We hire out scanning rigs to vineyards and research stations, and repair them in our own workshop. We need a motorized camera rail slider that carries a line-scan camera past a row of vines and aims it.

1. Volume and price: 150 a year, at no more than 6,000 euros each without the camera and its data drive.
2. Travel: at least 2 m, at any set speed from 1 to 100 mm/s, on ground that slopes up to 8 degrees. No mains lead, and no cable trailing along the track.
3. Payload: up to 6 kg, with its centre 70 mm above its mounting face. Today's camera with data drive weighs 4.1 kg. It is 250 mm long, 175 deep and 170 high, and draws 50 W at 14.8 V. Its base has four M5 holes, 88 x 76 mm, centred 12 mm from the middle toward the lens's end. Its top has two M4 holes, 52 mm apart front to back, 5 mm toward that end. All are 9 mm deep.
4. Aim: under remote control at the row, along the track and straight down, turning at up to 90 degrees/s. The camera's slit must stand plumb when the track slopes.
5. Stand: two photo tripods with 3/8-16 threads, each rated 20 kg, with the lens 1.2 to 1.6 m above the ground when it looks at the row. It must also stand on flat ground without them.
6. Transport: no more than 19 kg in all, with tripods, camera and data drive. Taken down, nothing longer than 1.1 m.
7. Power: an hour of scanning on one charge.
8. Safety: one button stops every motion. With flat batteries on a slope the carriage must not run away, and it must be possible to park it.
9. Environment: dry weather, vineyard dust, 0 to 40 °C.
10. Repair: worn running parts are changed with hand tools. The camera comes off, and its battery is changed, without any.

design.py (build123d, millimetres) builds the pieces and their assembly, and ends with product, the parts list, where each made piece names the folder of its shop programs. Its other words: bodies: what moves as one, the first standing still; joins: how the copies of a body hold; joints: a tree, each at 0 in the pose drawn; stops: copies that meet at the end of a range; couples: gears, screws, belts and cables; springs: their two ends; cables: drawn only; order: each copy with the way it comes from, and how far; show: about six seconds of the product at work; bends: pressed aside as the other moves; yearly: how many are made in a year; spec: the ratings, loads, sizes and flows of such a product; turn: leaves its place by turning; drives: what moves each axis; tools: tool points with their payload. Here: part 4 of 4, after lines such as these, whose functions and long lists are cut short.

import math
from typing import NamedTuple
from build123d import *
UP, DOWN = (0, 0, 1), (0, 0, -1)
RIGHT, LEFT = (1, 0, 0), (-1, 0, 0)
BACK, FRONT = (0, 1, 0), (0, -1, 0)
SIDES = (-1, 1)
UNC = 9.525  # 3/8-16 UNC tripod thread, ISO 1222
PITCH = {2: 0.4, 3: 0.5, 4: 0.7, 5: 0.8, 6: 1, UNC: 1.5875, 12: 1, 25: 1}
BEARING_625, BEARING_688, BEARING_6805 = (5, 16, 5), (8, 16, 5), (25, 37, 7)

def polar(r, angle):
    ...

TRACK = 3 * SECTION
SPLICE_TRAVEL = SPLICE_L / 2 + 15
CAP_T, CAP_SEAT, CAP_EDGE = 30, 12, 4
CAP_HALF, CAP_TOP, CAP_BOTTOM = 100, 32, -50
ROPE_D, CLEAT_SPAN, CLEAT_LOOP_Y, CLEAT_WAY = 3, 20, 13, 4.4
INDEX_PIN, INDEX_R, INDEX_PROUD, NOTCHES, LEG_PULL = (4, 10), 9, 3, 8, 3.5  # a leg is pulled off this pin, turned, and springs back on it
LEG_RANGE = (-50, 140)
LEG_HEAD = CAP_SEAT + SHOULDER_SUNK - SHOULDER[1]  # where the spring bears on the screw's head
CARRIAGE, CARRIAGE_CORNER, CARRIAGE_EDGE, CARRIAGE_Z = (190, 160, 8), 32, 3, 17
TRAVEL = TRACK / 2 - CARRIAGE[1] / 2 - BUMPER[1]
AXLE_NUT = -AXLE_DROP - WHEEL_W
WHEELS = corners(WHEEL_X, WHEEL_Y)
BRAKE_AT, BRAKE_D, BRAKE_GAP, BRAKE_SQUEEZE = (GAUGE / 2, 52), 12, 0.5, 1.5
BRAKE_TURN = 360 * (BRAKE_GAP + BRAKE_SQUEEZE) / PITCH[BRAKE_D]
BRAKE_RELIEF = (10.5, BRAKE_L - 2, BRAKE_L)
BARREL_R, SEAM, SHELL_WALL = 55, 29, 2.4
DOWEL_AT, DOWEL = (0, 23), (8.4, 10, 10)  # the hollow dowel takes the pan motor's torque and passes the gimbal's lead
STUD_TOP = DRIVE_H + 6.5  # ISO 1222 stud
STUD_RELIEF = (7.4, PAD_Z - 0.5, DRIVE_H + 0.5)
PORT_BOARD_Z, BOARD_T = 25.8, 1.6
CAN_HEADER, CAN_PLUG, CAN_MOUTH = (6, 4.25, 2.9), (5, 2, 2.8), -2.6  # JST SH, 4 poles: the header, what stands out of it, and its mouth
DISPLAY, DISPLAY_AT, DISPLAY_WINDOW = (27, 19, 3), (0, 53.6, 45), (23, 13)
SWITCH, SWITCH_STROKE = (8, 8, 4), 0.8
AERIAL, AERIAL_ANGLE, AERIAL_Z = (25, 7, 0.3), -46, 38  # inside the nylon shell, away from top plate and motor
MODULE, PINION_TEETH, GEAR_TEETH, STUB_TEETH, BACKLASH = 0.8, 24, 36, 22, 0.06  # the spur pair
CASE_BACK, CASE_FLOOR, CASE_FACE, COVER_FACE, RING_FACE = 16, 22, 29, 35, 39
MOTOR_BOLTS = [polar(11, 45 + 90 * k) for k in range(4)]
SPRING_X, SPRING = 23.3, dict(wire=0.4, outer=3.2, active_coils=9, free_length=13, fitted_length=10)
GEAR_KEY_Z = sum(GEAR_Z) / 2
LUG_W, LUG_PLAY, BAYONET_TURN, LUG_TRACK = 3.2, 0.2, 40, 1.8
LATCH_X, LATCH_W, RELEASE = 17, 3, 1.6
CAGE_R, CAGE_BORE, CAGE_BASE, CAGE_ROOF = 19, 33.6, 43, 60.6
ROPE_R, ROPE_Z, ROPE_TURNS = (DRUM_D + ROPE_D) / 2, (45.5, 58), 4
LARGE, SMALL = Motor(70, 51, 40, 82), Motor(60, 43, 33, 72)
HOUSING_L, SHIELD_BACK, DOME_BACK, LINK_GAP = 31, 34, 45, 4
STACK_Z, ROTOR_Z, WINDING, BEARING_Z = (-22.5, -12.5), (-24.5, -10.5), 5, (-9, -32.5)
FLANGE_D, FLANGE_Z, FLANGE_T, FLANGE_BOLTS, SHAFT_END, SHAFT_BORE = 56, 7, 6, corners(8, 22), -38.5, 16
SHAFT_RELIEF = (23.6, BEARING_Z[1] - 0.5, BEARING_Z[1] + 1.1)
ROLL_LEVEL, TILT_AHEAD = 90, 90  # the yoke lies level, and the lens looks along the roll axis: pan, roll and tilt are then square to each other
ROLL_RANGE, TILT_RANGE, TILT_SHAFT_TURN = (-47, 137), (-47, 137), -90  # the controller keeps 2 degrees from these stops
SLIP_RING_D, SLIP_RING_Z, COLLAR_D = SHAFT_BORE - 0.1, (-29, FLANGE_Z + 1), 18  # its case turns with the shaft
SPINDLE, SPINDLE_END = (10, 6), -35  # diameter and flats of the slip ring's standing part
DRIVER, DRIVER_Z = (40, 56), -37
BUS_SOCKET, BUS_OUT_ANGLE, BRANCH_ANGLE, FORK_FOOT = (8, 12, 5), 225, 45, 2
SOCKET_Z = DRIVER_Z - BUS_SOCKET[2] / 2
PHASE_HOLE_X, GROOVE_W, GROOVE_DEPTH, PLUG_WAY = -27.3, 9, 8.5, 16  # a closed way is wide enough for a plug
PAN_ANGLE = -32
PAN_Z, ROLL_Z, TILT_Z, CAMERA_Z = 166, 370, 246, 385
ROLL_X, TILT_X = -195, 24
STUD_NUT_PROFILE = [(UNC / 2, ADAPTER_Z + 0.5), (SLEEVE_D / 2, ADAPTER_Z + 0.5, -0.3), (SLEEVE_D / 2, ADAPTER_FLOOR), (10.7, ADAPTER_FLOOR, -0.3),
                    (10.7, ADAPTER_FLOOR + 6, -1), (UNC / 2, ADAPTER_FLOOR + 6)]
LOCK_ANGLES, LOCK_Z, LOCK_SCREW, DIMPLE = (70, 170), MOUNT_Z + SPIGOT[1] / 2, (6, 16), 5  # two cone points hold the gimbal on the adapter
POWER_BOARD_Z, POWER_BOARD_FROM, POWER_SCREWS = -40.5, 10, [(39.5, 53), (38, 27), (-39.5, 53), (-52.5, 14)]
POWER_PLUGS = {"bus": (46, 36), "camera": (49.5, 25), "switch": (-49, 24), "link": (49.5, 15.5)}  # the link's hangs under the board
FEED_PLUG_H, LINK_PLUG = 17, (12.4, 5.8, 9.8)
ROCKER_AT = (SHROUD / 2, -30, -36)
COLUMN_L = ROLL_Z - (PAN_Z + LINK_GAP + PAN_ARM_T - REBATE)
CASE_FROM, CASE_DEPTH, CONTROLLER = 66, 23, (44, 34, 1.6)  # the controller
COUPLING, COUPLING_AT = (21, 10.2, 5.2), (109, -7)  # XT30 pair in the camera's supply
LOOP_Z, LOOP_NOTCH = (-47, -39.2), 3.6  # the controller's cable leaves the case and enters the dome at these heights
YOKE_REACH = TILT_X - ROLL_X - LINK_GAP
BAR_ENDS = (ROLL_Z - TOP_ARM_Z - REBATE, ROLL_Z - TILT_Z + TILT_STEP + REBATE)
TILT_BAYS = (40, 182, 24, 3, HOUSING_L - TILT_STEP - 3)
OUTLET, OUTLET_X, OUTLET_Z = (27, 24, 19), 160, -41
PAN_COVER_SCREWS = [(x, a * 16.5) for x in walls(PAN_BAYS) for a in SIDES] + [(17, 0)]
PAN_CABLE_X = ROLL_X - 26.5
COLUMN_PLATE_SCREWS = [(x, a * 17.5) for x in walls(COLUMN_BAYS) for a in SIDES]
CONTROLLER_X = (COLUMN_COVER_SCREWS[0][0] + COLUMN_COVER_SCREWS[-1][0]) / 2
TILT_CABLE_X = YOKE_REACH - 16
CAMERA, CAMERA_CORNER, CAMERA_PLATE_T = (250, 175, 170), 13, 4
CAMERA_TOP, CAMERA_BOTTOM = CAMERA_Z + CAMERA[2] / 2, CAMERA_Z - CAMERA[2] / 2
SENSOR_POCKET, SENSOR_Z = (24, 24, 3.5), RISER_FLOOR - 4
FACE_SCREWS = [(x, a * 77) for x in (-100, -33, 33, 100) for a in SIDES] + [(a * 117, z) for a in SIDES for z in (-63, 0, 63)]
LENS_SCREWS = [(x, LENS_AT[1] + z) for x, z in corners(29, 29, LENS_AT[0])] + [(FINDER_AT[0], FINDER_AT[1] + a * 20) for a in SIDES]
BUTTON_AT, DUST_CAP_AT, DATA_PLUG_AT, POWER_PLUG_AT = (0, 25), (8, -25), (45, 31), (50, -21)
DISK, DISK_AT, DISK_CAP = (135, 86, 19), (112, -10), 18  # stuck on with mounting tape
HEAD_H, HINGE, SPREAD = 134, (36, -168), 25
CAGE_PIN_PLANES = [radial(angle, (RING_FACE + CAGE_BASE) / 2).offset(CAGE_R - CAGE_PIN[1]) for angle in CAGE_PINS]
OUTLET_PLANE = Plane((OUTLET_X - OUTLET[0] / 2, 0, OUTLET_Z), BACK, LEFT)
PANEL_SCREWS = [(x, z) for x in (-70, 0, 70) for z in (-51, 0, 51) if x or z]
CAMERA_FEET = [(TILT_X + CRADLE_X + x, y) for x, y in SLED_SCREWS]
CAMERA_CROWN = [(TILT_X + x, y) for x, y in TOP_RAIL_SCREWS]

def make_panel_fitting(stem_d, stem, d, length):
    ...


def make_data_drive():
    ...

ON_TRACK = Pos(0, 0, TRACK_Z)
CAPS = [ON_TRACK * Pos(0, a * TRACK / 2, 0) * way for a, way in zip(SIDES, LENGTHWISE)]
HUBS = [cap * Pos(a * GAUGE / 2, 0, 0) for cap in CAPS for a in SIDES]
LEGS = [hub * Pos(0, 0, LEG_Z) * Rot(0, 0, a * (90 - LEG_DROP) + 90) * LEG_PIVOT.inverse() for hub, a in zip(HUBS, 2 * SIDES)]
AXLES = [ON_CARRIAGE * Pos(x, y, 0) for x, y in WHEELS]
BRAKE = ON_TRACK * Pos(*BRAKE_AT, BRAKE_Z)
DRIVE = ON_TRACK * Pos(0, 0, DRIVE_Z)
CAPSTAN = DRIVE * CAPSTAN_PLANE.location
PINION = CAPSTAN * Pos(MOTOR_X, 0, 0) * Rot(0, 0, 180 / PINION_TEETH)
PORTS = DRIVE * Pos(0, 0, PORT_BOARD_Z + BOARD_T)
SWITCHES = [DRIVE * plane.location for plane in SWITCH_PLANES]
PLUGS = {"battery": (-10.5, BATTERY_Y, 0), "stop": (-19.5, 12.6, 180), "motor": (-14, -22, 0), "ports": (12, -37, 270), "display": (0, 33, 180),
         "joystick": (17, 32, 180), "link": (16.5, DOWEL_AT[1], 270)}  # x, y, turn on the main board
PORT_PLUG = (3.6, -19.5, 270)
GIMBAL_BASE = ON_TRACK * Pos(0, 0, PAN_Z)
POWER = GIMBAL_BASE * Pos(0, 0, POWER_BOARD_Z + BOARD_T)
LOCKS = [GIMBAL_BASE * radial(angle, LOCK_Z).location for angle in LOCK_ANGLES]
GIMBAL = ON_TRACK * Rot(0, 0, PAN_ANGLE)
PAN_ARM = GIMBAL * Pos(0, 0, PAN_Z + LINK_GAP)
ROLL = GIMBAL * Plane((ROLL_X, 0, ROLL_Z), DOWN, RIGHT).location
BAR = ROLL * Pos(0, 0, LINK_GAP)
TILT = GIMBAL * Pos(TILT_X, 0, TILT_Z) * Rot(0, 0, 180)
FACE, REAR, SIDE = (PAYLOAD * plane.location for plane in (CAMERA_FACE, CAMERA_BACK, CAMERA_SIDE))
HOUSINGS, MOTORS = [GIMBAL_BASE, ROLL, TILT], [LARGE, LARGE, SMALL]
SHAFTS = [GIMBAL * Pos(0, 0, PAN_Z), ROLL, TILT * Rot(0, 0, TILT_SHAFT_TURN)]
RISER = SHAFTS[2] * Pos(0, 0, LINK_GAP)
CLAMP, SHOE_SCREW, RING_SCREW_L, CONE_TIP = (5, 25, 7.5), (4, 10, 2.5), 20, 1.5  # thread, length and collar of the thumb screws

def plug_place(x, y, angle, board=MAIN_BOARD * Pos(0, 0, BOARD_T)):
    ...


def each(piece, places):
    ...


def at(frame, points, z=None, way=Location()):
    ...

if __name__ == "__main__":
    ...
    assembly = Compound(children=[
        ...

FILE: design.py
        SIDE * Pos(BUTTON_AT) * make_panel_fitting(14, 14, 22, 26),  # Camera button-1
        SIDE * Pos(DUST_CAP_AT) * make_panel_fitting(26, 14, 36, 32),  # Camera dust cap-1
        *each(make_panel_fitting(14, 30, 8, 42), at(SIDE, [DATA_PLUG_AT, POWER_PLUG_AT], 0)),  # Camera plug
        *each(make_panel_fitting(16, 3, 11, 12), at(SIDE, [(-36, z) for z in (-26, 2, 28)], 0)),  # Camera socket
        GIMBAL * Pos(*DISK_AT, CAMERA_TOP) * make_data_drive(),  # Data drive-1
    ])


def made(material, finish, *names, **more):
    return {name: {"folder": name.lower().replace(" ", "_"), "material": material, "finish": finish, **more} for name in names}


def standard(name, *pieces, finish="blackened steel"):
    return {piece: {"bought": name, "finish": finish} for piece in pieces}


def unit(name, material, finish, grams, **more):
    return {"bought": name, "material": material, "finish": finish, "grams": grams, **more}


def thread(male, d, start, end, places=((0, 0),), pitch=None):
    return [{"male": male, "d": d, "pitch": pitch or PITCH[d], "from": [x, y, start], "to": [x, y, end]} for x, y in places]


def copies(name, last=1, first=1):
    return [f"{name}-{k}" for k in range(first, last + 1)]


def ones(*names):
    return [f"{name}-1" for name in names]


def spot(frame, point=(0, 0, 0)):
    return [round(v, 3) for v in (frame * Pos(point)).position]


def aim(frame, way=UP):
    return [round(v, 6) for v in ((frame * Pos(way)).position - frame.position).normalized()]


def put(names, frame=None, way=UP, travel=40):
    step = {"put": [names] if isinstance(names, str) else names}
    return {**step, "from": aim(frame, way), "travel": travel} if frame else step


def group(name, *steps):
    return {"group": name, "steps": list(steps)}


def bearing(name, k):
    return [f"{name} bearing inner-{k}", f"{name} bearing outer-{k}"]


def joint(name, kind, on, frame, way=UP, **more):
    return {"name": name, "type": kind, "on": on, "moves": name, "at": spot(frame), "axis": aim(frame, way), **more}


def run(body, frame, *stations, across=BACK):
    """Points of a cable on one body, each with its direction; across is the way in which its cores lie side by side."""
    return [[body, spot(frame, point), aim(frame, way), aim(frame, across)] for point, way in stations]


def cable(d, *runs, finish="black rubber"):
    return {"d": d, "finish": finish, "through": [station[:3] for part in runs for station in part]}


def cores(sizes, *runs):
    """Single cores that lie side by side along one way."""
    stations = [station for part in runs for station in part]
    return [cable(d, [[body, [round(p + aside * a, 3) for p, a in zip(point, across)], way] for body, point, way, across in stations], finish=f"{colour} plastic")
            for d, aside, colour in sizes]


ALUMINIUM, STAINLESS, BLACK, NYLON = "aluminium 6061-T6", "stainless steel 303", "#222328 anodised", "#26272b plastic"
TRIPOD, SCANNER = "heavy-duty photo tripod with 56 mm ball head, 3/8-16, both rated 20 kg", "hyperspectral line-scan camera, 250 x 175 x 170, 14.8 V 50 W"
GEARMOTOR = "planetary gear motor 28 mm, 12 V, 140 rpm at 0.4 N m and 1.1 A, Hall encoder"
LARGE_MOTOR, SMALL_MOTOR = "frameless gimbal motor 70 x 10, 0.75 N m, wound for 14.8 V 2 A", "frameless gimbal motor 60 x 10, 0.5 N m, wound for 14.8 V 1.5 A"
SLIP_RING = "capsule slip ring 16 mm, 24 ways of 2 A, with leads and keyed plugs"
ROPE = "#2fc4cc plastic"
JOYSTICK, STOP = "miniature analogue joystick with push switch, 8 x 8", "latching push switch 8 x 8, two poles, 30 V 3 A"

PIECES = {
    **made("aluminium 6063-T6", "#4a4b53 anodised", "Rail"),
    **made(ALUMINIUM, BLACK, "Cross plate", "End cap", "Leg", "Drive base", "Top plate", "Bayonet ring", "Drum", "Pan arm", "Roll column", "Yoke bar",
           "Tilt arm", "Top arm",
           "Large shield", "Small shield", "Top pivot", "Riser", "Cradle", "Camera plate", "Top rail", "Gimbal mount", "Gimbal adapter"),
    **made(ALUMINIUM, "aluminium", "Splice", "Rail insert", "Post", "Gear case", "Gear cover", "Pan housing", "Large hub", "Small hub"),
    **made("aluminium 5052-H32", BLACK, "Pan arm cover", "Column plate", "Yoke cover", "Battery hatch"),
    **made(ALUMINIUM, BLACK, "Carriage plate", threads=thread(False, BRAKE_D, CARRIAGE[2], 0, [BRAKE_AT])),
    **made(STAINLESS, "stainless steel", "Stud nut", threads=thread(False, UNC, STUD_NUT_PROFILE[0][1], STUD_NUT_PROFILE[-1][1])),
    **made("aluminium 7075-T6", BLACK, "Motor shaft", threads=thread(True, BEARING_6805[0], SHAFT_END, SHAFT_RELIEF[1])),
    **made(ALUMINIUM, BLACK, "Brake knob", threads=thread(True, BRAKE_D, 0, BRAKE_RELIEF[1])),
    **made(STAINLESS, "stainless steel", "Wheel axle", "Eccentric axle", "Stub shaft", "Pinion"),
    **made(STAINLESS, "stainless steel", "Stud", threads=thread(True, UNC, STUD_TOP, STUD_RELIEF[2])),
    **made(STAINLESS, "stainless steel", "Encoder nut", threads=thread(False, BEARING_6805[0], SHAFT_END, BEARING_Z[1])),
    **made("brass C360", "brass", "Gear wheel"),
    **made("FR4", "green", "Main board", "Port board", "Power board"),
    **made("stainless steel 304", "stainless steel", "Release spring", "Leg spring"),
    **made("acetal (POM)", "black plastic", "Wheel"),
    **made("rubber EPDM", "black rubber", "Foot", "Top pad"),
    **made("PA12", NYLON, "Rope cleat", "Wheel apron", "Lower shell", "Upper shell", "Cage", "Cage base", "Release button", "Shroud", "Battery tray",
           "Column cover", "Controller case", "Tilt cover", "Ring fork"),
    **made("PA12", "#6fd6b0 plastic", "Port insert"),
    **standard("ISO7380 M3x6", "Floor screw", "Accessory screw"), **standard("ISO7380 M3x10", "Apron screw"),
    **standard("ISO7380 M4x12", "Plate screw"), **standard("ISO7380 M4x6", "Splice screw", "Insert screw"),
    **standard("ISO4762 M2x8", "Driver screw"), **standard("ISO4762 M3x12", "Dome screw"), **standard("ISO4762 M3x40", "Mount screw"),
    **standard("ISO4762 M4x16", "End cap screw", "Flange screw", "Arm screw"), **standard("ISO4762 M4x20", "Tilt arm screw"),
    **standard("ISO7380 M4x10", "Pivot screw"), **standard("ISO4762 M3x10", "Shield screw"), **standard("ISO10642 M3x8", "Closing screw"),
    **standard("ISO4026 M3x20", "Slip ring screw"), **standard("ISO4762 M4x12", "Cradle screw"), **standard("ISO4762 M5x16", "Camera plate screw"),
    **standard("ISO10642 M2x8", "Ring screw"), **standard("ISO10642 M3x10", "Gearmotor screw", "Shroud screw"), **standard("ISO10642 M3x12", "Gear case screw"),
    **standard("ISO10642 M3x6", "Hatch screw"), **standard("ISO10642 M4x12", "Post screw"), **standard("ISO10642 M5x14", "Axle screw"),
    **standard("TAPPING 2.2x6.5", "Board screw", "Controller screw"), **standard("TAPPING 2.9x9.5", "Cleat screw"),
    **standard("ISO7380 M3x8", "Tray screw", "Cover screw"), **standard("INSERT M3x6", "Tray insert", finish="brass"),
    **standard("ISO7040 M5", "Axle nut"), **standard("ISO4035 M8x1", "Outlet nut"), **standard("DIN6799 6", "E-clip"),
    **standard("ISO2338 3x10", "Drive pin", "Gear case pin", finish="steel"), **standard("ISO2338 1.5x6", "Cage pin", finish="steel"),
    **standard("FOOT 10x3", "Bumper", finish="black rubber"), **standard("SWITCH rocker", "Gimbal switch", finish="black plastic"),
    **standard("BEARING 625", "Wheel bearing inner", "Wheel bearing outer", finish="steel"),
    **standard("BEARING 688", "Capstan bearing inner", "Capstan bearing outer", "Pivot bearing inner", "Pivot bearing outer", finish="steel"),
    **standard("BEARING 6805", "Motor bearing inner", "Motor bearing outer", finish="steel"),
    "Drive screw": unit("button head screw 3/8-16 UNC x 3/4", "stainless steel", "stainless steel", 16, threads=thread(True, UNC, 0, -19)),
    "Pivot knob": unit("knurled thumb screw M5 x 10 with low collar", "stainless steel", "blackened steel", 11, threads=thread(True, 5, 0, -10)),
    "Clamp screw": unit("knurled thumb screw DIN 464 M5 x 25", "stainless steel", "blackened steel", 17, threads=thread(True, 5, 0, -CLAMP[1])),
    "Shoe screw": unit("knurled thumb screw M4 x 10 with low collar", "stainless steel", "blackened steel", 7, threads=thread(True, 4, 0, -SHOE_SCREW[1])),
    "Lock screw": unit("set screw with cone point M6 x 16, ISO 4027", "steel", "blackened steel", 2.4, threads=thread(True, 6, 0, -LOCK_SCREW[1])),
    "Leg screw": unit("shoulder screw 6 x 30, M5, ISO 7379, 12.9", "alloy steel 12.9", "blackened steel", 10.4, threads=thread(True, 5, -2.4, -9.5)),
    **{pin: unit("hardened dowel pin 4 m6 x 10, steel, ISO 8734", "hardened steel, 60 HRC", "ground steel", 0.99) for pin in ("Index pin", "Stop pin")},
    "Hollow dowel": unit("hollow dowel bush 10 x 8.4 x 10 with rounded bore", "steel", "steel", 1.8),
    "Wave washer": unit("wave spring washer for bearing 6805, 36.6 x 32 x 0.5, 2.2 free, 70 N at 1 high", "spring steel", "steel", 1, flexible=True),
    "Wheel shim": unit("precision shim washer 5 x 8 x 1", "steel", "steel", 0.23),
    "Brake pad": unit("polyurethane rubber pad 8 x 8, 90 Shore A", "rubber", "black rubber", 0.48),
    "Gear key": unit("parallel key DIN6885 A 2 x 2 x 6", "steel C45", "steel", 0.17),
    "Hub key": unit("parallel key DIN6885 A 3 x 3 x 10", "steel C45", "steel", 0.7),
    "Gearmotor": unit(GEARMOTOR, "steel and zinc", "steel", 165, threads=thread(False, 3, 0, -5, MOTOR_BOLTS)),
    "Gearmotor shaft": unit(GEARMOTOR, "steel", "steel", 4),
    "Drive battery": unit("lithium-ion battery pack 3S 11.1 V 700 mAh, hard case, with protection, balancer and thermistor", "lithium cells", "blue plastic",
                          55),
    "Display": unit("OLED display module 0.96 inch, I2C, 3.3 V 20 mA", "glass", "#08090c plastic", 3),
    "Joystick": unit(JOYSTICK, "plastic", "black plastic", 0.8), "Joystick knob": unit(JOYSTICK, "plastic", "black plastic", 0.3),
    "Stop switch": unit(STOP, "plastic", "black plastic", 0.8), "Stop button": unit(STOP, "plastic", "black plastic", 0.2),
    "Battery contacts": unit("battery connector with 3 sprung pins, 4 mm pitch, 2 mm stroke, 3 A", "PA6", "black plastic", 0.4),
    "Stop plug": unit("JST PH header and plug, 4 poles, 2 A", "PA6", "white plastic", 0.7),
    "Motor plug": unit("JST PH header and plug, 6 poles, 2 A", "PA6", "white plastic", 1),
    "Signal plug": unit("JST GH header and plug, 4 poles, 1 A", "PA6", "white plastic", 0.3),
    "CAN plug": unit("JST SH header and plug, 4 poles, 1 A", "PA6", "white plastic", 0.2),
    "Port plug": unit("JST GH header and plug, 5 poles, 1 A", "PA6", "white plastic", 0.4),
    "Link plug": unit("JST XH header and plug, 4 poles, 3 A", "PA6", "white plastic", 0.9),
    "Rocker plug": unit("JST VH header and plug, 2 poles, 10 A", "PA6", "white plastic", 1.5),
    "Pack plug": unit("XT60PW board plug, 2 poles, 30 A", "PA6", "yellow plastic", 4),
    "Bus plug": unit("keyed bus socket and plug, 2 poles of 16 A and 2 for CAN", "PA6", "black plastic", 2.5),
    "Feed plug": unit("XT30 board socket and plug, 2 poles, 15 A", "PA6", "yellow plastic", 2),
    "Feed connector": unit("XT30 cable socket and plug, 2 poles, 15 A", "PA6", "yellow plastic", 2),
    "Aerial": unit("self-adhesive foil aerial 2.4 GHz, 25 x 7, with U.FL lead", "copper foil on PET", "black plastic", 0.1),
    "Shutter jack": unit("jack socket 2.5 mm, 3 poles, surface mount", "PA6", "black plastic", 0.5),
    "USB socket": unit("USB-C socket, 6 poles, 5 V 3 A", "stainless steel", "blackened steel", 0.6),
    "Large stator": unit(LARGE_MOTOR, "laminated silicon steel and copper", "copper", 192),
          "Large rotor": unit(LARGE_MOTOR, "steel ring with neodymium magnets", "nickel", 72),
    "Small stator": unit(SMALL_MOTOR, "laminated silicon steel and copper", "copper", 138),
          "Small rotor": unit(SMALL_MOTOR, "steel ring with neodymium magnets", "nickel", 54),
    "Encoder ring": unit("encoder magnet ring 38 x 32 x 2.5, diametric", "neodymium", "nickel", 6),
    "Servo driver": unit("brushless servo driver board with off-axis magnetic encoder, CAN, 12 to 24 V, phases 3 A, 8 A peak, bus looped through at 16 A", "FR4",
                         "green plastic", 12),
    "Slip ring": unit(SLIP_RING, "plastic and brass", "black plastic", 22), "Slip ring spindle": unit(SLIP_RING, "plastic and brass", "black plastic", 3),
    "Gimbal controller": unit("three-axis gimbal controller board, CAN, 12 to 24 V 1 W", "FR4", "green plastic", 10),
    "Inertial sensor": unit("six-axis inertial sensor board, CAN, 12 to 24 V 0.2 W", "FR4", "green plastic", 3),
    "Gimbal battery": unit("lithium-ion battery pack 4S 14.8 V 6400 mAh, 20 A, hard case, with protection, thermistor, charge gauge and XT60 socket",
                           "lithium cells", "blue plastic", 430),
    "Power outlet": unit("two-pole 8 mm panel socket with keyed plugs before and behind, 24 V 6 A", "brass", "black plastic", 9,
                         threads=thread(True, 8, 0, -8, pitch=1)),
    "Rope turns": unit("low-stretch braided rope 3 mm, 4 m", "cord", ROPE, 20),
    "Strap": unit("webbing strap 16 mm with buckle", "fabric", "#d8d5c4 fabric", 14),
    "Tripod head": unit(TRIPOD, "aluminium", "black paint", 400, threads=thread(True, UNC, 0, 5.5) + thread(False, UNC, -HEAD_H, 10 - HEAD_H)),
    "Tripod ring": unit(TRIPOD, "aluminium", "#a8242c paint", 25),
          "Tripod spider": unit(TRIPOD, "aluminium", "black paint", 400, threads=thread(True, UNC, -HEAD_H, 8 - HEAD_H)),
    "Near tripod leg": unit(TRIPOD, "aluminium", "black paint", 400), "Far tripod leg": unit(TRIPOD, "aluminium", "black paint", 360),
    "Tripod grip": unit(TRIPOD, "rubber", "black rubber", 25),
    "Tripod angle catch": unit(TRIPOD, "aluminium", "aluminium", 9), "Tripod leg lock": unit(TRIPOD, "aluminium", "aluminium", 5),
    "Camera body": unit(SCANNER, "aluminium", "#3c3f42 paint", 700,
                        threads=thread(False, 5, -CAMERA[2] / 2, 9 - CAMERA[2] / 2, CAMERA_FEET) + thread(False, 4, CAMERA[2] / 2, CAMERA[2] / 2 - 9,
                            CAMERA_CROWN)),
    **{name: unit(SCANNER, "aluminium", finish, grams) for name, finish, grams in (
        ("Camera front", "#e4e6dc paint", 350), ("Camera back", "#e4e6dc paint", 370), ("Camera panel", "#e4e6dc paint", 130),
            ("Camera screw head", "#9a9e98 paint", 0.1),
        ("Camera spectrograph", "#17171c paint", 800), ("Camera finder", "#17171c paint", 12), ("Camera computer", "aluminium", 1400),
            ("Camera button", "#d0303c plastic", 10),
        ("Camera dust cap", "#e8d024 plastic", 20), ("Camera plug", "black plastic", 15), ("Camera socket", "black plastic", 5))},
    "Data drive": unit("rugged USB data drive 135 x 86 x 19, 5 V 2.5 W", "aluminium", "#f07a3c plastic", 250),
}

SIZE = ["Large", "Large", "Small"]
AXES = ["pan", "roll", "tilt"]
CARRIERS = ["slide", "pan", "roll"]
SEATS = ones("Pan housing", "Roll column", "Tilt arm")
CLOSING_SCREWS = copies("Closing screw", len(PAN_COVER_SCREWS + COLUMN_PLATE_SCREWS))
AXLE_NAMES = copies("Wheel axle", 2) + copies("Eccentric axle", 2)
CAMERA_PARTS = [*ones("Camera body", "Camera front", "Camera back", "Camera panel", "Camera spectrograph", "Camera finder", "Camera computer", "Camera button",
                      "Camera dust cap"),
                *copies("Camera screw head", 2 * len(FACE_SCREWS) + len(LENS_SCREWS) + len(PANEL_SCREWS)), *copies("Camera plug", 2),
                *copies("Camera socket", 3)]


def of_motor(part, k):
    return f"{SIZE[k]} {part}-{k % 2 + 1}"


def rotor_parts(k):
    names = ["Motor shaft", "Hub key", "Encoder nut", "Encoder ring"] + ["Slip ring", "Slip ring screw"] * (k < 2)
    return [*(f"{name}-{k + 1}" for name in names), of_motor("hub", k), of_motor("rotor", k), *copies("Motor bearing inner", 2 * k + 2, 2 * k + 1)]


def stator_parts(k):
    names = ["Servo driver", "Wave washer"] + ["Slip ring spindle", "Ring fork"] * (k < 2)
    return [SEATS[k], *(f"{name}-{k + 1}" for name in names), of_motor("stator", k), of_motor("shield", k), *copies("Driver screw", 2 * k + 2, 2 * k + 1),
            *copies("Motor bearing outer", 2 * k + 2, 2 * k + 1)]


def tripod_parts(k):
    return [*(f"Tripod {name}-{k}" for name in ("head", "ring", "spider")), *copies("Tripod angle catch", 3 * k, 3 * k - 2),
            *copies("Tripod leg lock", 3 * k, 3 * k - 2)]


POWER_PARTS = ones("Pack plug", "Bus plug", "Feed plug", "Rocker plug")
BODIES = {
    "track": ["Rail-1"],
    "slide": [*ones("Carriage plate", "Wheel apron", "Drive pin", "Drive screw", "Drive base", "Battery hatch", "Lower shell", "Upper shell",
                    "Port insert", "Top plate", "Stud", "Top pad", "Drive battery",
                    "Main board", "Port board", "Battery contacts", "Stop plug", "Motor plug", "CAN plug", "Shutter jack", "USB socket", "Display", "Joystick",
                    "Stop switch", "Gear case", "Gear cover",
                    "Gearmotor", "Bayonet ring", "Rope turns", "Release spring", "Gimbal mount", "Shroud", "Battery tray", "Gimbal switch", "Strap",
                    "Hollow dowel", "Aerial", "Gimbal adapter", "Stud nut", "Power board", "Link plug", "Gimbal battery"),
              *POWER_PARTS, *copies("Port plug", 2), *copies("Lock screw", 2),
              *AXLE_NAMES, *copies("Axle screw", 4), *copies("Wheel bearing inner", 8), *copies("Wheel shim", 4), *copies("Axle nut", 4),
              *copies("Apron screw", 2), *copies("Hatch screw", 2), *copies("Floor screw", 2), *copies("Post", 4),
              *copies("Post screw", 8), *copies("Board screw", 9), *copies("Signal plug", 2), *copies("Gear case screw", 6), *copies("Gear case pin", 2),
              *copies("Gearmotor screw", 4),
              *copies("Capstan bearing outer", 2), *copies("Ring screw", 3), *copies("Mount screw", 4), *copies("Shroud screw", 4), *copies("Tray insert", 4),
              *copies("Tray screw", 4), *stator_parts(0)],
    **{f"wheel {k}": [f"Wheel-{k}", *copies("Wheel bearing outer", 2 * k, 2 * k - 1)] for k in (1, 2, 3, 4)},
    **{f"leg {k}": [f"Leg-{k}", f"Foot-{k}", f"Leg screw-{k}"] for k in (1, 2, 3, 4)},
    "brake": ones("Brake knob", "Brake pad"),
    "capstan": [*ones("Stub shaft", "Gear wheel", "Gear key", "E-clip", "Drum"), *copies("Capstan bearing inner", 2)],
    "pinion": ones("Gearmotor shaft", "Pinion"),
    "release": ones("Release button"),
    "bayonet": [*ones("Cage", "Cage base"), *copies("Cage pin", 3)],
    "joystick": ones("Joystick knob"),
    "stop": ones("Stop button"),
    "pan": [*ones("Pan arm", "Pan arm cover", "Column plate", "Column cover", "Controller case", "Gimbal controller", "Feed connector"), *rotor_parts(0),
            *stator_parts(1), *copies("Flange screw", 4), *copies("Arm screw", 4), *CLOSING_SCREWS, *copies("Accessory screw", 3),
            *copies("Controller screw", 2), *copies("Shield screw", 4), *copies("Dome screw", 6)],
    "roll": [*ones("Yoke bar", "Yoke cover", "Tilt cover", "Power outlet", "Outlet nut", "Top arm", "Pivot bearing outer", "Stop pin"), *rotor_parts(1),
             *stator_parts(2), *copies("Flange screw", 8, 5), *copies("Arm screw", 8, 5), *copies("Cover screw", 5), *copies("Shield screw", 8, 5),
             *copies("Dome screw", 8, 7), *copies("Tilt arm screw", 4)],
    "tilt": [*ones("Cradle", "Riser", "Inertial sensor", "Camera plate", "Top rail", "Top pivot", "Shoe screw", "Pivot bearing inner", "Pivot knob", "Data drive"),
             *rotor_parts(2), *copies("Stop pin", 3, 2), *copies("Cradle screw", 4), *copies("Clamp screw", 3), *copies("Camera plate screw", 4),
             *copies("Pivot screw", 2), *CAMERA_PARTS],
}

MAIN_PLUGS = [*ones("Battery contacts", "Stop plug", "Motor plug", "Port plug", "CAN plug"), *copies("Signal plug", 2)]
PORT_PARTS = ["Shutter jack-1", "USB socket-1", "Port plug-2"]
# Splice, insert, leg and axle screws and the encoder nuts are set with medium threadlocker.
JOINS = [
    *[[f"Index pin-{k}", f"End cap-{(k + 1) // 2}", "press"] for k in (1, 2, 3, 4)],
    *[[f"Tripod grip-{k}", f"Near tripod leg-{k + 1}", "press"] for k in (1, 2)],  # stretched over the tube
    *[[f"Bumper-{k}", f"End cap-{(k + 1) // 2}", "glue"] for k in (1, 2, 3, 4)],
    *[[f"Foot-{k}", f"Leg-{k}", "glue"] for k in (1, 2, 3, 4)],
    *[[f"Wheel bearing outer-{k}", f"Wheel-{(k + 1) // 2}", "press"] for k in range(1, 9)],
    *[[*ones(a, b), "press"] for a, b in (("Drive pin", "Carriage plate"), ("Stud", "Top plate"), ("Capstan bearing outer", "Gear case"),
                                          ("Pivot bearing outer", "Top arm"), ("Hollow dowel", "Top plate"))],
    *[[pin, part, "press"] for pin, part in zip(copies("Stop pin", 3), ("Motor shaft-2", "Motor shaft-3", "Cradle-1"))],
    ["Capstan bearing outer-2", "Gear cover-1", "press"],
    *[[pin, "Gear case-1", "press"] for pin in copies("Gear case pin", 2)],
    *[[pin, part, "glue"] for pin in copies("Cage pin", 3) for part in ones("Cage", "Cage base")],
    *[[*ones(a, b), "glue"] for a, b in (("Top pad", "Top plate"), ("Pinion", "Gearmotor shaft"), ("Brake pad", "Brake knob"), ("Display", "Upper shell"),
                                         ("Joystick", "Upper shell"),
                                         ("Stop switch", "Upper shell"), ("Aerial", "Upper shell"))],
    *[[*ones(a, b), "glue"] for a, b in (("Inertial sensor", "Riser"), ("Feed connector", "Column plate"), ("Data drive", "Camera body"))],  # mounting tape
    *[[plug, "Main board-1", "solder"] for plug in MAIN_PLUGS], *[[part, "Port board-1", "solder"] for part in PORT_PARTS],
    *[[plug, "Power board-1", "solder"] for plug in POWER_PARTS + ["Link plug-1"]],
    *[[insert, "Shroud-1", "press"] for insert in copies("Tray insert", 4)],  # knurled and melted in
    ["Gimbal switch-1", "Shroud-1", "snap"],
    ["Strap-1", "Shroud-1", "tie"],  # drawn tight in its buckle
    *[join for k in range(3) for join in (
        [of_motor("stator", k), SEATS[k], "glue"], [of_motor("rotor", k), of_motor("hub", k), "glue"],
        [f"Encoder ring-{k + 1}", f"Encoder nut-{k + 1}", "glue"], [f"Motor bearing outer-{2 * k + 2}", of_motor("shield", k), "press"])],
]


def motor_steps(k):
    place, n = HOUSINGS[k], k + 1
    stop = [put(copies("Shield screw", 4 * k, 4 * k - 3), place, DOWN), put(f"Stop pin-{k}", place)]
    ring = [put([f"Slip ring-{n}", f"Slip ring spindle-{n}"], place, UP, 50), put(f"Slip ring screw-{n}", SHAFTS[k], RIGHT), put(f"Ring fork-{n}", place, DOWN)]
    return [put(SEATS[k]), put(f"Wave washer-{n}", place, DOWN), put(bearing("Motor", 2 * k + 1), place, DOWN), put(of_motor("stator", k), place, DOWN),
            put(f"Motor shaft-{n}", place, UP, 50),
            {"put": [f"Hub key-{n}"], "path": [[4 * v for v in aim(SHAFTS[k], RIGHT)], [40 * v for v in aim(place, DOWN)]]},
            group(f"{AXES[k]} rotor", put(of_motor("hub", k)), put(of_motor("rotor", k), place, DOWN)), put(f"@{AXES[k]} rotor", place, DOWN),
            group(f"{AXES[k]} shield", put(of_motor("shield", k)), put(bearing("Motor", 2 * n), place)), put(f"@{AXES[k]} shield", place, DOWN), *stop * (k > 0),
            group(f"{AXES[k]} nut", put(f"Encoder nut-{n}"), put(f"Encoder ring-{n}", place, DOWN)), put(f"@{AXES[k]} nut", place, DOWN),
            put(f"Servo driver-{n}", place, DOWN), *ring * (k < 2), put(copies("Driver screw", 2 * n, 2 * n - 1), place, DOWN)]


def wheel_steps(k):
    return [group(f"wheel set {k}", put(f"Wheel-{k}"), put(bearing("Wheel", 2 * k - 1), DRIVE, DOWN), put(f"Wheel shim-{k}", DRIVE),
                  put(bearing("Wheel", 2 * k), DRIVE)), put(f"@wheel set {k}", DRIVE, DOWN)]


def cap_steps(k):
    cap, pair = CAPS[k - 1], (2 * k, 2 * k - 1)
    legs = [step for n in pair for step in (group(f"shod leg {n}", put(f"Leg-{n}"), put(f"Foot-{n}", LEGS[n - 1], UP, 70)), put(f"@shod leg {n}", cap))]
    return [group(f"cap {k}", put(f"End cap-{k}"), put(copies("Index pin", *pair), cap, DOWN), put(f"Rope cleat-{k}", cap),
                  put(copies("Cleat screw", *pair), cap, DOWN), put(copies("Bumper", *pair), cap, DOWN),
                  put(copies("Rail insert", *pair), cap, DOWN), put(copies("End cap screw", 4 * k, 4 * k - 3), cap), *legs,
                  put(copies("Leg spring", *pair), cap, DOWN), put(copies("Leg screw", *pair), cap, DOWN, 60)),
            put(f"@cap {k}", cap), put(copies("Insert screw", *pair), DRIVE, DOWN)]


# The cartridge is pinned together aside and latched on with the button pressed; here it is built up on its ring
ORDER = [
    put(tripod_parts(1) + copies("Near tripod leg", 3) + copies("Tripod grip", 2)),
    group("rails", put("Rail-2"), put(copies("Cross plate", 4, 3), DRIVE, DOWN), put("Rail-5", DRIVE, UP, 60), put(copies("Plate screw", 16, 9), DRIVE, DOWN),
          put(["Splice-1", "Splice-3"], DRIVE, FRONT, SPLICE_TRAVEL), put(["Splice-2", "Splice-4"], DRIVE, BACK, SPLICE_TRAVEL),
          put(["Rail-1", "Rail-4"], DRIVE, FRONT, SPLICE_TRAVEL), put(["Rail-3", "Rail-6"], DRIVE, BACK, SPLICE_TRAVEL), put(copies("Splice screw", 16), DRIVE, DOWN),
          put(copies("Cross plate", 2) + copies("Cross plate", 6, 5), DRIVE, DOWN), put(copies("Plate screw", 8) + copies("Plate screw", 24, 17), DRIVE, DOWN)),
    put("@rails", DRIVE), put(tripod_parts(2) + copies("Far tripod leg", 3), DRIVE, DOWN, 20),
    group("carriage", put("Carriage plate-1"), put("Drive pin-1", DRIVE), put(AXLE_NAMES, DRIVE, DOWN), put(copies("Axle screw", 4), DRIVE),
          *[step for k in (1, 2, 3, 4) for step in wheel_steps(k)], put(copies("Axle nut", 4), DRIVE, DOWN),
          group("parking brake", put("Brake knob-1"), put("Brake pad-1", DRIVE, DOWN)), put("@parking brake", DRIVE),
          group("drive unit", put("Drive base-1"), put("Lower shell-1", DRIVE), put(copies("Floor screw", 2), DRIVE),
                group("gearing", put("Gear case-1"), put(bearing("Capstan", 1), CAPSTAN, DOWN), put(copies("Gear case pin", 2), CAPSTAN),
                      put(ones("Gearmotor", "Gearmotor shaft"), CAPSTAN, DOWN), put(copies("Gearmotor screw", 4), CAPSTAN), put("Pinion-1", CAPSTAN),
                      group("output", put("Gear cover-1"), put(bearing("Capstan", 2), CAPSTAN), put("Stub shaft-1", CAPSTAN),
                            put("Gear key-1", CAPSTAN, RIGHT, 50), put("Gear wheel-1", CAPSTAN, DOWN)),
                      put("@output", CAPSTAN), put(copies("Gear case screw", 6, 3), CAPSTAN), put("E-clip-1", CAPSTAN, LEFT), put("Bayonet ring-1", CAPSTAN),
                      put(copies("Ring screw", 3), CAPSTAN),
                      {**put("Cage base-1", CAPSTAN), "turn": {"at": spot(CAPSTAN), "axis": aim(CAPSTAN, DOWN), "angle": BAYONET_TURN}},
                      put("Release spring-1", CAPSTAN), put("Release button-1", CAPSTAN), put("Drum-1", CAPSTAN), put("Cage-1", CAPSTAN),
                      *[put(f"Cage pin-{k}", CAPSTAN * plane.location) for k, plane in enumerate(CAGE_PIN_PLANES, 1)]),
                put("@gearing", DRIVE), put(copies("Gear case screw", 2), DRIVE, DOWN),
                group("ports", put("Port board-1"), put(PORT_PARTS, DRIVE), put("Port insert-1", DRIVE, FRONT)), put("@ports", DRIVE),
                put(copies("Board screw", 2), DRIVE),
                put(copies("Post", 4), DRIVE, UP, 60), put(copies("Post screw", 4), DRIVE, DOWN),
                group("controls", put("Upper shell-1"), put("Display-1", DRIVE, FRONT), put(ones("Joystick", "Joystick knob"), SWITCHES[0], DOWN),
                      put(ones("Stop switch", "Stop button"), SWITCHES[1], DOWN), put("Aerial-1", DRIVE * Rot(0, 0, AERIAL_ANGLE), LEFT, 20)),
                put("@controls", DRIVE), group("controller", put("Main board-1"), put(MAIN_PLUGS, DRIVE, DOWN)), put("@controller", DRIVE),
                put(copies("Board screw", 5, 3), DRIVE),
                group("lid", put("Top plate-1"), put("Stud-1", DRIVE, DOWN), put("Hollow dowel-1", DRIVE)), put("@lid", DRIVE), put(copies("Post screw", 8, 5), DRIVE),
                put("Top pad-1", DRIVE)),
          put("@drive unit", DRIVE), put("Drive screw-1", DRIVE, DOWN, 60), put("Wheel apron-1", DRIVE, DOWN), put(copies("Apron screw", 2), DRIVE, DOWN, 50)),
    put("@carriage", DRIVE, FRONT, TRACK / 2 + 100), *cap_steps(1), *cap_steps(2),
    {"put": ["Rope turns-1"], "in_place": "wound"},
    put("Gimbal adapter-1", DRIVE), put("Stud nut-1", DRIVE),
    group("gimbal", *motor_steps(0), put("Gimbal mount-1", DRIVE, DOWN), put(copies("Mount screw", 4), DRIVE, DOWN, 60),
          group("switched shroud", put("Shroud-1"), put(copies("Tray insert", 4), DRIVE, DOWN), put("Gimbal switch-1", DRIVE, RIGHT)),
          put("@switched shroud", DRIVE, UP, 60), put(copies("Shroud screw", 4), DRIVE),
          group("supply", put("Battery tray-1"), group("fused board", put("Power board-1"), put(POWER_PARTS, DRIVE), put("Link plug-1", DRIVE, DOWN)),
                put("@fused board", DRIVE), put(copies("Board screw", 9, 6), DRIVE)),
          put("@supply", DRIVE, DOWN, 80), put(copies("Tray screw", 4), DRIVE, DOWN),
          group("pan link", *motor_steps(1), put("Column plate-1", ROLL, DOWN), put(CLOSING_SCREWS[len(PAN_COVER_SCREWS):], ROLL, DOWN),
                put(copies("Accessory screw", 3), ROLL, FRONT), put("Pan arm-1", DRIVE, DOWN), put(copies("Arm screw", 4), DRIVE, DOWN)),
          put("@pan link", DRIVE), put(copies("Flange screw", 4), DRIVE), put("Feed connector-1", ROLL, DOWN),
          put("Pan arm cover-1", DRIVE), put(CLOSING_SCREWS[:len(PAN_COVER_SCREWS)], DRIVE),
          put("Column cover-1", ROLL, DOWN), put(copies("Dome screw", 2), ROLL, DOWN), put("Gimbal controller-1", ROLL, DOWN),
          put(copies("Controller screw", 2), ROLL, DOWN), put("Controller case-1", ROLL, DOWN), put(copies("Dome screw", 6, 3), ROLL, DOWN),
          group("yoke", *motor_steps(2), put("Yoke bar-1", DRIVE), put(copies("Tilt arm screw", 4), DRIVE, DOWN),
                put("Riser-1", DRIVE), put(copies("Cradle screw", 4), DRIVE), put("Inertial sensor-1", DRIVE),
                group("pinned cradle", put("Cradle-1"), put("Stop pin-3", DRIVE)), put("@pinned cradle", GIMBAL, RIGHT, 150), put("Clamp screw-3", GIMBAL, BACK),
                group("outlet cover", put("Tilt cover-1"), {"put": ["Outlet nut-1"], "path": [[14 * v for v in aim(TILT, RIGHT)], [0, 0, 40]]},
                      put("Power outlet-1", TILT, LEFT)), put("@outlet cover", DRIVE, DOWN),
                put(copies("Dome screw", 8, 7) + copies("Cover screw", 5, 4), DRIVE, DOWN)),
          put("@yoke", ROLL), put(copies("Flange screw", 8, 5), ROLL), put("Yoke cover-1", ROLL), put(copies("Cover screw", 3), ROLL),
          group("idle arm", put("Top arm-1"), put(bearing("Pivot", 1), DRIVE), put("Top pivot-1", DRIVE, DOWN), put("Pivot knob-1", DRIVE)),
          put("@idle arm", DRIVE), put(copies("Arm screw", 8, 5), DRIVE)),
    put("@gimbal", DRIVE), *[put(f"Lock screw-{k}", lock) for k, lock in enumerate(LOCKS, 1)],
    put("Gimbal battery-1", DRIVE, BACK, 60), {"put": ["Strap-1"], "in_place": "tied"},
    group("camera", put(CAMERA_PARTS), put("Camera plate-1", DRIVE, DOWN), put(copies("Camera plate screw", 4), DRIVE, DOWN), put("Top rail-1", DRIVE),
          put(copies("Pivot screw", 2), DRIVE)),
    put("@camera", GIMBAL, BACK, 200), put("Clamp screw-1", GIMBAL, LEFT, 30), put("Clamp screw-2", GIMBAL, RIGHT, 90), put("Shoe screw-1", GIMBAL, LEFT, 30),
    put("Data drive-1", GIMBAL, RIGHT, 100),
    put("Drive battery-1", DRIVE, DOWN, 120), put("Battery hatch-1", DRIVE, DOWN, 70), put(copies("Hatch screw", 2), DRIVE, DOWN, 70),
]


def rope():
    """Its two spans, each from its free end through a cleat to the turns on the drum; the spare length hangs at the near cap."""
    # It is tied at 45 N with the carriage at mid travel
    way, top = CAP_SEAT + CLEAT_WAY / 2, CAP_TOP + ROPE_D / 2 + 0.3
    hitch = [((-2, 10, CAP_T + 3), BACK), ((0, 29, 24), (0.3, 1, -0.6)), ((10, top + 4, 16), (1, 0.2, -0.2)), ((CLEAT_SPAN, 29, way), FRONT),
             ((CLEAT_SPAN, 23, way), FRONT),
             ((10, CLEAT_LOOP_Y, way), LEFT), ((-10, CLEAT_LOOP_Y, way), LEFT), ((-CLEAT_SPAN, 23, way), BACK), ((-CLEAT_SPAN, 30, way), BACK),
             ((-CLEAT_SPAN, top + 3, 6), DOWN), ((-CLEAT_SPAN, top + 3, 0), DOWN)]
    hank = [((-14, -640, 35), BACK), ((-12, -490, 35), BACK), ((-6, -462, 39), RIGHT), ((16, -510, 41), (0.4, -1, 0)), ((22, -555, 41), LEFT),
            ((4, -510, 45), (-0.2, 1, 0)), ((-12, -462, 45), LEFT),
            ((-2, -505, 50), (0.6, -1, 0)), ((30, -548, 49), (1, 0.3, 0)), ((22, -505, 34), (-0.6, 1, 0)), ((-3, -450, 33), BACK), ((-2, -60, 33), BACK)]
    far = [((-x, y, z), (-u, v, w)) for (x, y, z), (u, v, w) in [((-2, -70, 33), BACK), *hitch]]
    return [cable(ROPE_D, run("track", cap, *stations), run("slide", CAPSTAN, ((a * CAGE_R, ROPE_R, z), (-a, 0, 0)), ((0, ROPE_R, z), (-a, 0, 0))), finish=ROPE)
            for cap, stations, a, z in zip(CAPS, (hank + hitch, far), SIDES, ROPE_Z)]


# PTFE cores: diameter, place and colour. The motors' are AWG 18, the camera's AWG 22, and the white one is the CAN pair
BUS, FEED = [(1.6, -1.65, "red"), (1.6, 0, "black"), (1.5, 1.6, "white")], [(1.3, -0.7, "red"), (1.3, 0.7, "black")]

PAIRS, SIGNALS = [(1.5, -0.8, "red"), (1.5, 0.8, "black")], [(0.8, 0.9 * (k - 1.5), colour) for k, colour in enumerate(("red", "black", "white", "blue"))]
BUS_Y, FEED_Y, BEND, UNDER_SHAFT = 1.4, -2.5, 5.5, SHAFT_END - 2
ON_PLATE, IN_GROOVE = -HOUSING_L - 1.4, GROOVE_DEPTH / 2 - HOUSING_L


def from_plug(name, pitch):
    return run("slide", plug_place(*PLUGS[name]), ((0, -2.8 * pitch, 2.5), FRONT), across=RIGHT)


def onto_board(name):
    return run("slide", POWER, ((*POWER_PLUGS[name], FEED_PLUG_H), DOWN), across=RIGHT)


def into_driver(k, z, across):
    r = MOTORS[k].housing / 2
    return run(CARRIERS[k], HOUSINGS[k], ((r + 22, BUS_Y * across[1], z), LEFT), ((r - 6, 0, SOCKET_Z), LEFT), ((DRIVER[1] / 2, 0, SOCKET_Z), LEFT), across=across)


def shaft_to_driver(k):
    return run(CARRIERS[k], HOUSINGS[k] * Rot(0, 0, BUS_OUT_ANGLE), ((1, 0, SPINDLE_END), DOWN), ((1 + BEND, 0, UNDER_SHAFT), RIGHT),
               ((DRIVER[0] / 2, 0, UNDER_SHAFT), RIGHT))


def feed_from_spindle(k):
    return run(CARRIERS[k], HOUSINGS[k], ((2.4, 0, SPINDLE_END), DOWN), ((2.4 + BEND, -1, UNDER_SHAFT), (1, -0.5, 0)), ((21, -8.5, UNDER_SHAFT), RIGHT),
               ((27, -8.5, UNDER_SHAFT), RIGHT), ((38, -4.2, SOCKET_Z), RIGHT))


def through_pan_arm(y):
    top, run_z = SLIP_RING_Z[1] - LINK_GAP, SLIP_RING_Z[1] - LINK_GAP + BEND
    return (run("pan", PAN_ARM, ((0, y, top), UP), ((-BEND, y, run_z), LEFT), ((PAN_CABLE_X + BEND, y, run_z), LEFT), ((PAN_CABLE_X, y, run_z + BEND), UP))
            + run("pan", ROLL, ((COLUMN_L - 14, y, ON_PLATE), LEFT), ((COUPLING_AT[0] + 25, y, ON_PLATE), LEFT)))


def through_yoke(y):
    """The dip in the bar is the slack for the yoke's slide."""
    return (run("roll", BAR, ((0, y, SLIP_RING_Z[1] - LINK_GAP), UP), ((14, y, 20), RIGHT), ((45, y, 20), RIGHT), ((64, y, 7), RIGHT), ((83, y, 20), RIGHT),
                ((BAR_ENDS[1], y, YOKE_REACH - TILT_CABLE_X), RIGHT))
            + run("roll", TILT, ((TILT_CABLE_X, -y, IN_GROOVE + BEND), DOWN), ((TILT_CABLE_X - BEND, -y, IN_GROOVE), LEFT), ((TILT_BAYS[1], -y, IN_GROOVE), LEFT),
                  across=FRONT))


def phases(k):
    coils = -(MOTORS[k].stator + MOTORS[k].gap) / 4
    return cores([(1, 1.1 * n, "red") for n in (-1, 0, 1)],
                 run(CARRIERS[k], HOUSINGS[k], ((coils, 0, STACK_Z[0] - WINDING), DOWN), ((-30.3, 0, -36), DOWN), ((-27, 0, -39.3), RIGHT)))


# Drive unit, 11.1 V from the 3S pack by three sprung pins, 2 A fuse on the main board.
#   Gearmotor (1.1 A, limited to 1.6 A by the DRV8871) and its Hall encoder: six cores to the motor plug.
#   3.3 V, 0.4 A from the board's converter: radio microcontroller with its aerial, CAN transceiver, encoder, display (I2C) and joystick (analogue).
#   5 V, 1 A from USB-C to the port board's charger, which the pack's thermistor enables from 0 to 45 C; with the shutter contact, five cores between the boards.
# The stop switch has two poles and cuts all four drives. One opens the supply of the slide's bridge. The other opens RUN, the return of two relay coils:
#   the main board's relay then shorts the gearmotor as a brake, and the power board's opens the gimbal's motor rail.
# The link (RUN, ground, CAN) runs from the main board through the hollow dowel to the power board, so joystick and radio command all four axes.
#   Its cores are AWG 28. RUN (35 mA) stands at the packs' voltage when stopped, so the link has a plug series of its own, which fits no 3.3 V socket.
# Gimbal, 14.8 V from one 4S pack of 95 Wh and 20 A: 8.9 A with all motors at their rating, 18.8 A at their peaks, 4 A in a scan, which lasts 1.6 hours.
#   Motor rail, 15 A blade fuse and 16 A relay: 5.5 A, 15.4 A for seconds. It runs with CAN as the bus: pan driver, pan slip ring (8 ways a pole), roll driver,
#   roll slip ring, tilt driver. Its branches feed the controller (by the loop over the roll motor) and the inertial sensor (loose cores in the tilt shaft).
#   Each driver reads the encoder ring beside it and feeds its stator by three plugged leads (2 A, 5.6 A peak; tilt 1.5 A, 4.2 A peak).
#   Camera rail, 5 A blade fuse and the rocker switch, which also feeds the relay's coil: 3.4 A on a pair of its own, past the drivers and through both
#   slip rings (3 ways a pole) to the outlet. The camera feeds its data drive by USB.
# The leads of main board and power board hang in loops, so that they are plugged before the board is screwed down.
# Signal cores that run together are drawn as one cable
CABLES = [
    *rope(),
    *cores(PAIRS, from_plug("stop", 2), run("slide", DRIVE, ((22.5, 27, 42), DOWN), ((22.5, 27, 20), DOWN), ((24.5, 32, 14.5), (0.4, 1, 0)), ((26.5, 37, 20), UP), across=RIGHT),
           run("slide", SWITCHES[1], ((-SWITCH[0] / 2, 0, -3), RIGHT))),
    cable(2, from_plug("motor", 2), run("slide", DRIVE, ((13, -34.2, 43), DOWN), ((11, -27.6, 36.4), BACK), ((10, -21, 36), BACK), ((16.5, -14.5, 37), RIGHT),
                                        ((23, -21, 38), FRONT), ((31, -29, 37), RIGHT), ((39, -22, 35), (0.3, 1, -0.2)), ((45, -8, SEAM), BACK))),
    cable(1.6, from_plug("ports", 1.25), run("slide", DRIVE, ((-1, -37, 47.5), RIGHT), ((6, -30, 45), BACK), ((6, -21, 43), BACK), ((0, -15, 42), LEFT),
                                             ((-8, -16.5, 41), LEFT), ((-13.5, -18, 35.5), DOWN)),
          run("slide", plug_place(*PORT_PLUG, PORTS), ((0, -11.5, 2.5), BACK), ((0, -3.5, 2.5), BACK))),
    cable(1.6, from_plug("display", 1.25), run("slide", DRIVE, ((0, 42, 44), DOWN), ((0, 42, 19), DOWN), ((5.5, 42.5, 13.5), RIGHT), ((11, 43.5, 19), UP),
                                               ((11, 45, 41), UP), ((11, DISPLAY_AT[1] - DISPLAY[2], 46.5), BACK))),
    *cores(SIGNALS, from_plug("joystick", 1.25), run("slide", DRIVE, ((-16, 41, 44), DOWN), across=RIGHT),
           run("slide", DRIVE, ((-15, 41, 20), DOWN), ((-20.5, 39, 14.5), (-1, -0.35, 0)), ((-26, 37, 20), UP), across=(-0.35, 1, 0)),
           run("slide", SWITCHES[0], ((-SWITCH[0] / 2, 0, -3), RIGHT))),
    cable(1.1, run("slide", DRIVE, ((34, -9.6, 50.4), FRONT), ((36, -16, 45), DOWN), ((37, -15, 20), DOWN), ((39.5, -18.5, 16), (0.7, -1, 0)), ((42, -22, 20), UP),
                   ((42, -24, 33), UP), ((*polar(BARREL_R - SHELL_WALL - 0.2, AERIAL_ANGLE + 11), AERIAL_Z), (0.3, -1, 0)))),
    cable(2, run("slide", plug_place(*PLUGS["link"]), ((0, CAN_MOUTH - CAN_PLUG[1], CAN_HEADER[2] / 2), FRONT)),
          run("slide", DRIVE, ((-6.5, DOWEL_AT[1], 49.5), RIGHT), ((*DOWEL_AT, 56), UP), ((*DOWEL_AT, 65), UP)),
          run("slide", GIMBAL_BASE, ((0, 29.5, -69.5), BACK), ((20, 48, -68), RIGHT), ((49.5, 22.5, -57.3), FRONT),
              ((*POWER_PLUGS["link"], POWER_BOARD_Z - LINK_PLUG[2]), UP))),
    *cores([(1.5, 2 * a, "red") for a in SIDES], run("slide", GIMBAL_BASE, ((42.9, ROCKER_AT[1], ROCKER_AT[2]), LEFT), ((37.5, -32, -30), UP), across=FRONT),
           run("slide", GIMBAL_BASE, ((0, -50, -14), LEFT), across=FRONT),
           run("slide", GIMBAL_BASE, ((-50, 0, -10), BACK), ((-49, 14, -10), BACK), ((*POWER_PLUGS["switch"], POWER_BOARD_Z + BOARD_T + FEED_PLUG_H), DOWN), across=LEFT)),
    *[core for k in range(3) for core in phases(k)],
    *cores(BUS, run("slide", GIMBAL_BASE, ((DRIVER[1] / 2, 0, SOCKET_Z), RIGHT), ((41, BUS_Y, SOCKET_Z), RIGHT), ((47, BUS_Y, SOCKET_Z + 6), UP)),
           run("slide", GIMBAL_BASE, ((46, 3, -18), UP), ((46, 19, -5), BACK), across=RIGHT), onto_board("bus")),
    *cores(FEED, feed_from_spindle(0), run("slide", GIMBAL_BASE, ((46, -4.2, SOCKET_Z), RIGHT), ((53, -4.2, SOCKET_Z + 7), UP)),
           run("slide", GIMBAL_BASE, ((53, -4, -18), UP), ((53, 9, -6), BACK), across=RIGHT), onto_board("camera")),
    *[core for k in (0, 1) for core in cores(BUS, shaft_to_driver(k))],
    *cores(BUS, through_pan_arm(BUS_Y), into_driver(1, ON_PLATE, BACK)),
    *cores(FEED, through_pan_arm(FEED_Y), run("pan", ROLL * Pos(*COUPLING_AT, ON_PLATE), ((COUPLING[0] / 2, 0, 0), LEFT))),
    *cores(FEED, feed_from_spindle(1), run("pan", ROLL, ((63, FEED_Y, ON_PLATE), RIGHT), ((COUPLING_AT[0] - 25, FEED_Y, ON_PLATE), RIGHT),
                                           ((COUPLING_AT[0] - COUPLING[0] / 2, COUPLING_AT[1], ON_PLATE), RIGHT))),
    cable(3, run("pan", ROLL, ((CONTROLLER_X - 22, 0, -46), LEFT), ((CASE_FROM + 6, 0, LOOP_Z[0]), LEFT), ((-35, 0, LOOP_Z[0]), LEFT),
                 ((-60, 8, -28), (0, 0.6, 1)), ((-45, 40, -22), (1, 0.7, -0.2)), ((-12, 54, -36), (1, 0, -0.3)), ((0, LARGE.housing / 2, LOOP_Z[1]), FRONT),
                 ((0, 37.5, LOOP_Z[1]), FRONT), ((3.2, 30, LOOP_Z[1]), (1, -1, 0)), ((14.8, 19.1, LOOP_Z[1]), (1, -1, 0)))),
    *cores(BUS, through_yoke(BUS_Y), into_driver(2, IN_GROOVE, FRONT)),
    *cores(FEED, through_yoke(FEED_Y),
           run("roll", TILT * Pos(OUTLET_X, -FEED_Y, 0), ((-2, 0, -14), LEFT), ((-12, 0, -14), LEFT), ((-18, 0, -20), DOWN), ((-12, 0, -26), RIGHT),
               ((1, 0, -26), RIGHT), ((7, -1, -33.5), DOWN), ((-0.5, FEED_Y, OUTLET_Z), LEFT), across=FRONT)),
    *cores(SIGNALS, run("tilt", RISER, ((0, 0, SENSOR_Z - 5), DOWN), ((4.5, 0, -8), DOWN)), run("roll", SHAFTS[2], ((-4.5, 0, -20), DOWN)), shaft_to_driver(2)),
    cable(4.5, run("roll", TILT * OUTLET_PLANE.location, ((0, 0, 22), UP)),
          run("roll", GIMBAL, ((-35, -42, 214), (1, -0.4, 0)), ((30, -52, 207), (1, 0, -0.15))),
          run("tilt", GIMBAL, ((135, -40, 203), (1, 0.2, 0.15)), ((218, -5, 255), (0.5, 0.3, 1)), ((232, 32, 325), (-0.2, 0.3, 1))),
          run("tilt", SIDE, ((*POWER_PLUG_AT, 42), DOWN))),
    cable(4, run("tilt", SIDE, ((*DATA_PLUG_AT, 42), UP)), run("tilt", GIMBAL, ((275, 42, 413), RIGHT), ((294, 22, 415), FRONT),
        ((260, 0, 435), (-1, -0.2, 0.6)), ((DISK_AT[0] + DISK[0] / 2, DISK_AT[1], CAMERA_TOP + 8), (-1, 0, 0.2)))),
]

PULL = round(0.4 * GEAR_TEETH / PINION_TEETH * 0.95 / ROPE_R * 1000)  # newtons at the motor's rated torque

product = {
    "name": "Rope-driven camera slider with three-axis gimbal",
    "yearly": 150,
    "pieces": PIECES,
    "bodies": BODIES,
    "joins": JOINS,
    "joints": [
        joint("slide", "slide", "track", ON_TRACK, BACK, range=[-TRAVEL, TRAVEL]),
        joint("pan", "hinge", "slide", GIMBAL_BASE),  # endless, on its slip ring
        joint("roll", "hinge", "pan", ROLL, range=list(ROLL_RANGE)),  # with the camera tilted ahead, this motor stands behind it and turns it about its line of sight
        # The controller keeps the camera's corners off the pan arm and its lead off the shroud: past 100 degrees of roll, tilt stays under +30;
        # past +45 of tilt, roll stays over -10, and is under 55 or within 5 of level while a corner points down (tilt 45 to 70 and 105 to 130)
        joint("tilt", "hinge", "roll", TILT, range=list(TILT_RANGE)),
        joint("capstan", "hinge", "slide", CAPSTAN * Pos(0, 0, GEAR_KEY_Z)),
        joint("pinion", "hinge", "slide", PINION * Pos(0, 0, CASE_BACK)),
        *[joint(f"wheel {k}", "hinge", "slide", axle * Pos(0, 0, AXLE_NUT)) for k, axle in enumerate(AXLES, 1)],
        *[joint(f"leg {k}", "turn-slide", "track", hub * Pos(0, 0, CAP_SEAT), range={"slide": [0, LEG_PULL], "turn": sorted(a * end for end in LEG_RANGE)},
                after={f"leg {k}.slide": LEG_PULL}, holds_by=[f"Index pin-{k}", f"Leg-{k}"]) for k, (hub, a) in enumerate(zip(HUBS, 2 * SIDES), 1)],
        joint("brake", "screw", "slide", BRAKE, DOWN, pitch=PITCH[BRAKE_D], range=[0, BRAKE_TURN]),  # its working turns; it can be screwed right out
        joint("release", "slide", "slide", CAPSTAN * Pos(SPRING_X, 0, RING_FACE), DOWN, range=[0, RELEASE]),
        # Turned to its end, the cartridge pulls off the stub with drum and rope
        joint("bayonet", "hinge", "slide", CAPSTAN * Pos(0, 0, RING_FACE), DOWN, range=[0, BAYONET_TURN], after={"release": RELEASE},
              holds_by=ones("Release button", "Cage")),
        joint("joystick", "slide", "slide", SWITCHES[0], DOWN, range=[0, SWITCH_STROKE]),  # it also tilts four ways
        joint("stop", "slide", "slide", SWITCHES[1], DOWN, range=[0, SWITCH_STROKE]),
    ],
    "stops": [
        {"joint": "slide", "at": -TRAVEL, "between": ["Carriage plate-1", "Bumper-1"]},
              {"joint": "slide", "at": TRAVEL, "between": ["Carriage plate-1", "Bumper-3"]},
        {"joint": "release", "at": 0, "between": ones("Release button", "Upper shell")},
              {"joint": "release", "at": RELEASE, "between": ones("Release button", "Gear cover")},
        *[{"joint": "bayonet", "at": angle, "between": ones("Cage base", "Bayonet ring")} for angle in (0, BAYONET_TURN)],
        {"joint": "brake", "at": BRAKE_TURN, "between": ["Brake pad-1", "Rail-5"]},
        *[{"joint": "roll", "at": angle, "between": ones("Stop pin", "Roll column")} for angle in ROLL_RANGE],
        *[{"joint": "tilt", "at": angle, "between": ["Stop pin-2", "Tilt arm-1"]} for angle in TILT_RANGE],
        *[{"joint": f"leg {k}.slide", "at": 0, "between": [f"Leg-{k}", f"End cap-{(k + 1) // 2}"]} for k in (1, 2, 3, 4)],
        *[{"joint": f"leg {k}.slide", "at": LEG_PULL, "between": [f"Leg screw-{k}", f"Rail insert-{k}"]} for k in (1, 2, 3, 4)],
    ],
    "bends": [["Brake pad-1", "Rail-5"]],
    "couples": [
        # The rope is one length, fast to the track; the four turns that are on the drum ride with the slide
        {"follows": "capstan", "drive": "slide", "ratio": round(math.degrees(1 / ROPE_R), 3), "friction": True, "between": ones("Drum", "Rope turns")},
        {"follows": "pinion", "drive": "capstan", "ratio": -GEAR_TEETH / PINION_TEETH, "between": ones("Pinion", "Gear wheel")},
        *[{"follows": f"wheel {k}", "drive": "slide", "friction": True, "between": [f"Wheel-{k}", "Rail-5" if x > 0 else "Rail-2"]}
          for k, (x, y) in enumerate(WHEELS, 1)],
    ],
    "springs": [
        {"copy": "Release spring-1", "from": ["slide", spot(CAPSTAN, (SPRING_X, 0, COVER_FACE - 1))],
         "to": ["release", spot(CAPSTAN, (SPRING_X, 0, COVER_FACE - 1 + SPRING["fitted_length"]))]},
        *[{"copy": f"Leg spring-{k}", "from": ["track", spot(hub)], "to": [f"leg {k}", spot(hub, (0, 0, LEG_HEAD))]} for k, hub in enumerate(HUBS, 1)],
    ],
    "drives": [
        {"joint": "slide", "by": ones("Gearmotor", "Gearmotor shaft"), "rated": PULL, "peak": 57, "speed": 100},
        *[{"joint": axis, "by": [of_motor("stator", k), of_motor("rotor", k)], "rated": rated, "peak": peak, "speed": 90}
          for k, (axis, rated, peak) in enumerate(zip(AXES, (0.75, 0.75, 0.5), (2.1, 2.1, 1.4)))],
    ],
    # The payload's centre lies 70 over the plate. The camera drawn leaves 0.25 N m on roll; 6 kg there is balanced with the yoke slid 16 up and the cradle 3 out
    "tools": [{"on": "Camera plate-1", "at": spot(GIMBAL, (TILT_X, 0, ROLL_Z)), "payload_kg": 6}],
    "cables": CABLES,
    "order": ORDER,
    "show": [
        {"move": {"slide": -900, "pan": 122}, "seconds": 1.5},
        {"move": {"roll": 20}, "seconds": 0.4},
        {"move": {"slide": 900}, "seconds": 2, "steady": True},
        {"move": {"pan": -PAN_ANGLE, "tilt": TILT_AHEAD}, "seconds": 1},
        {"move": {"roll": ROLL_LEVEL}, "seconds": 0.9},
        {"move": {"slide": 0}, "seconds": 1, "steady": True},
        {"move": {"tilt": 30}, "seconds": 0.8, "steady": True},
        {"move": {"pan": 0, "roll": 0, "tilt": 0}, "seconds": 1},
    ],
    "spec": {
        "grams": 19000,
        "volts": 11.1,
        "mates": [["Stud-1", "3/8-16"], ["Drive base-1", "3/8-16"], ["Cross plate-1", "3/8-16"], ["End cap-1", "3/8-16"]],
        "loads": [{"on": "Camera plate-1", "newtons": 60, "way": DOWN}],
    },
}
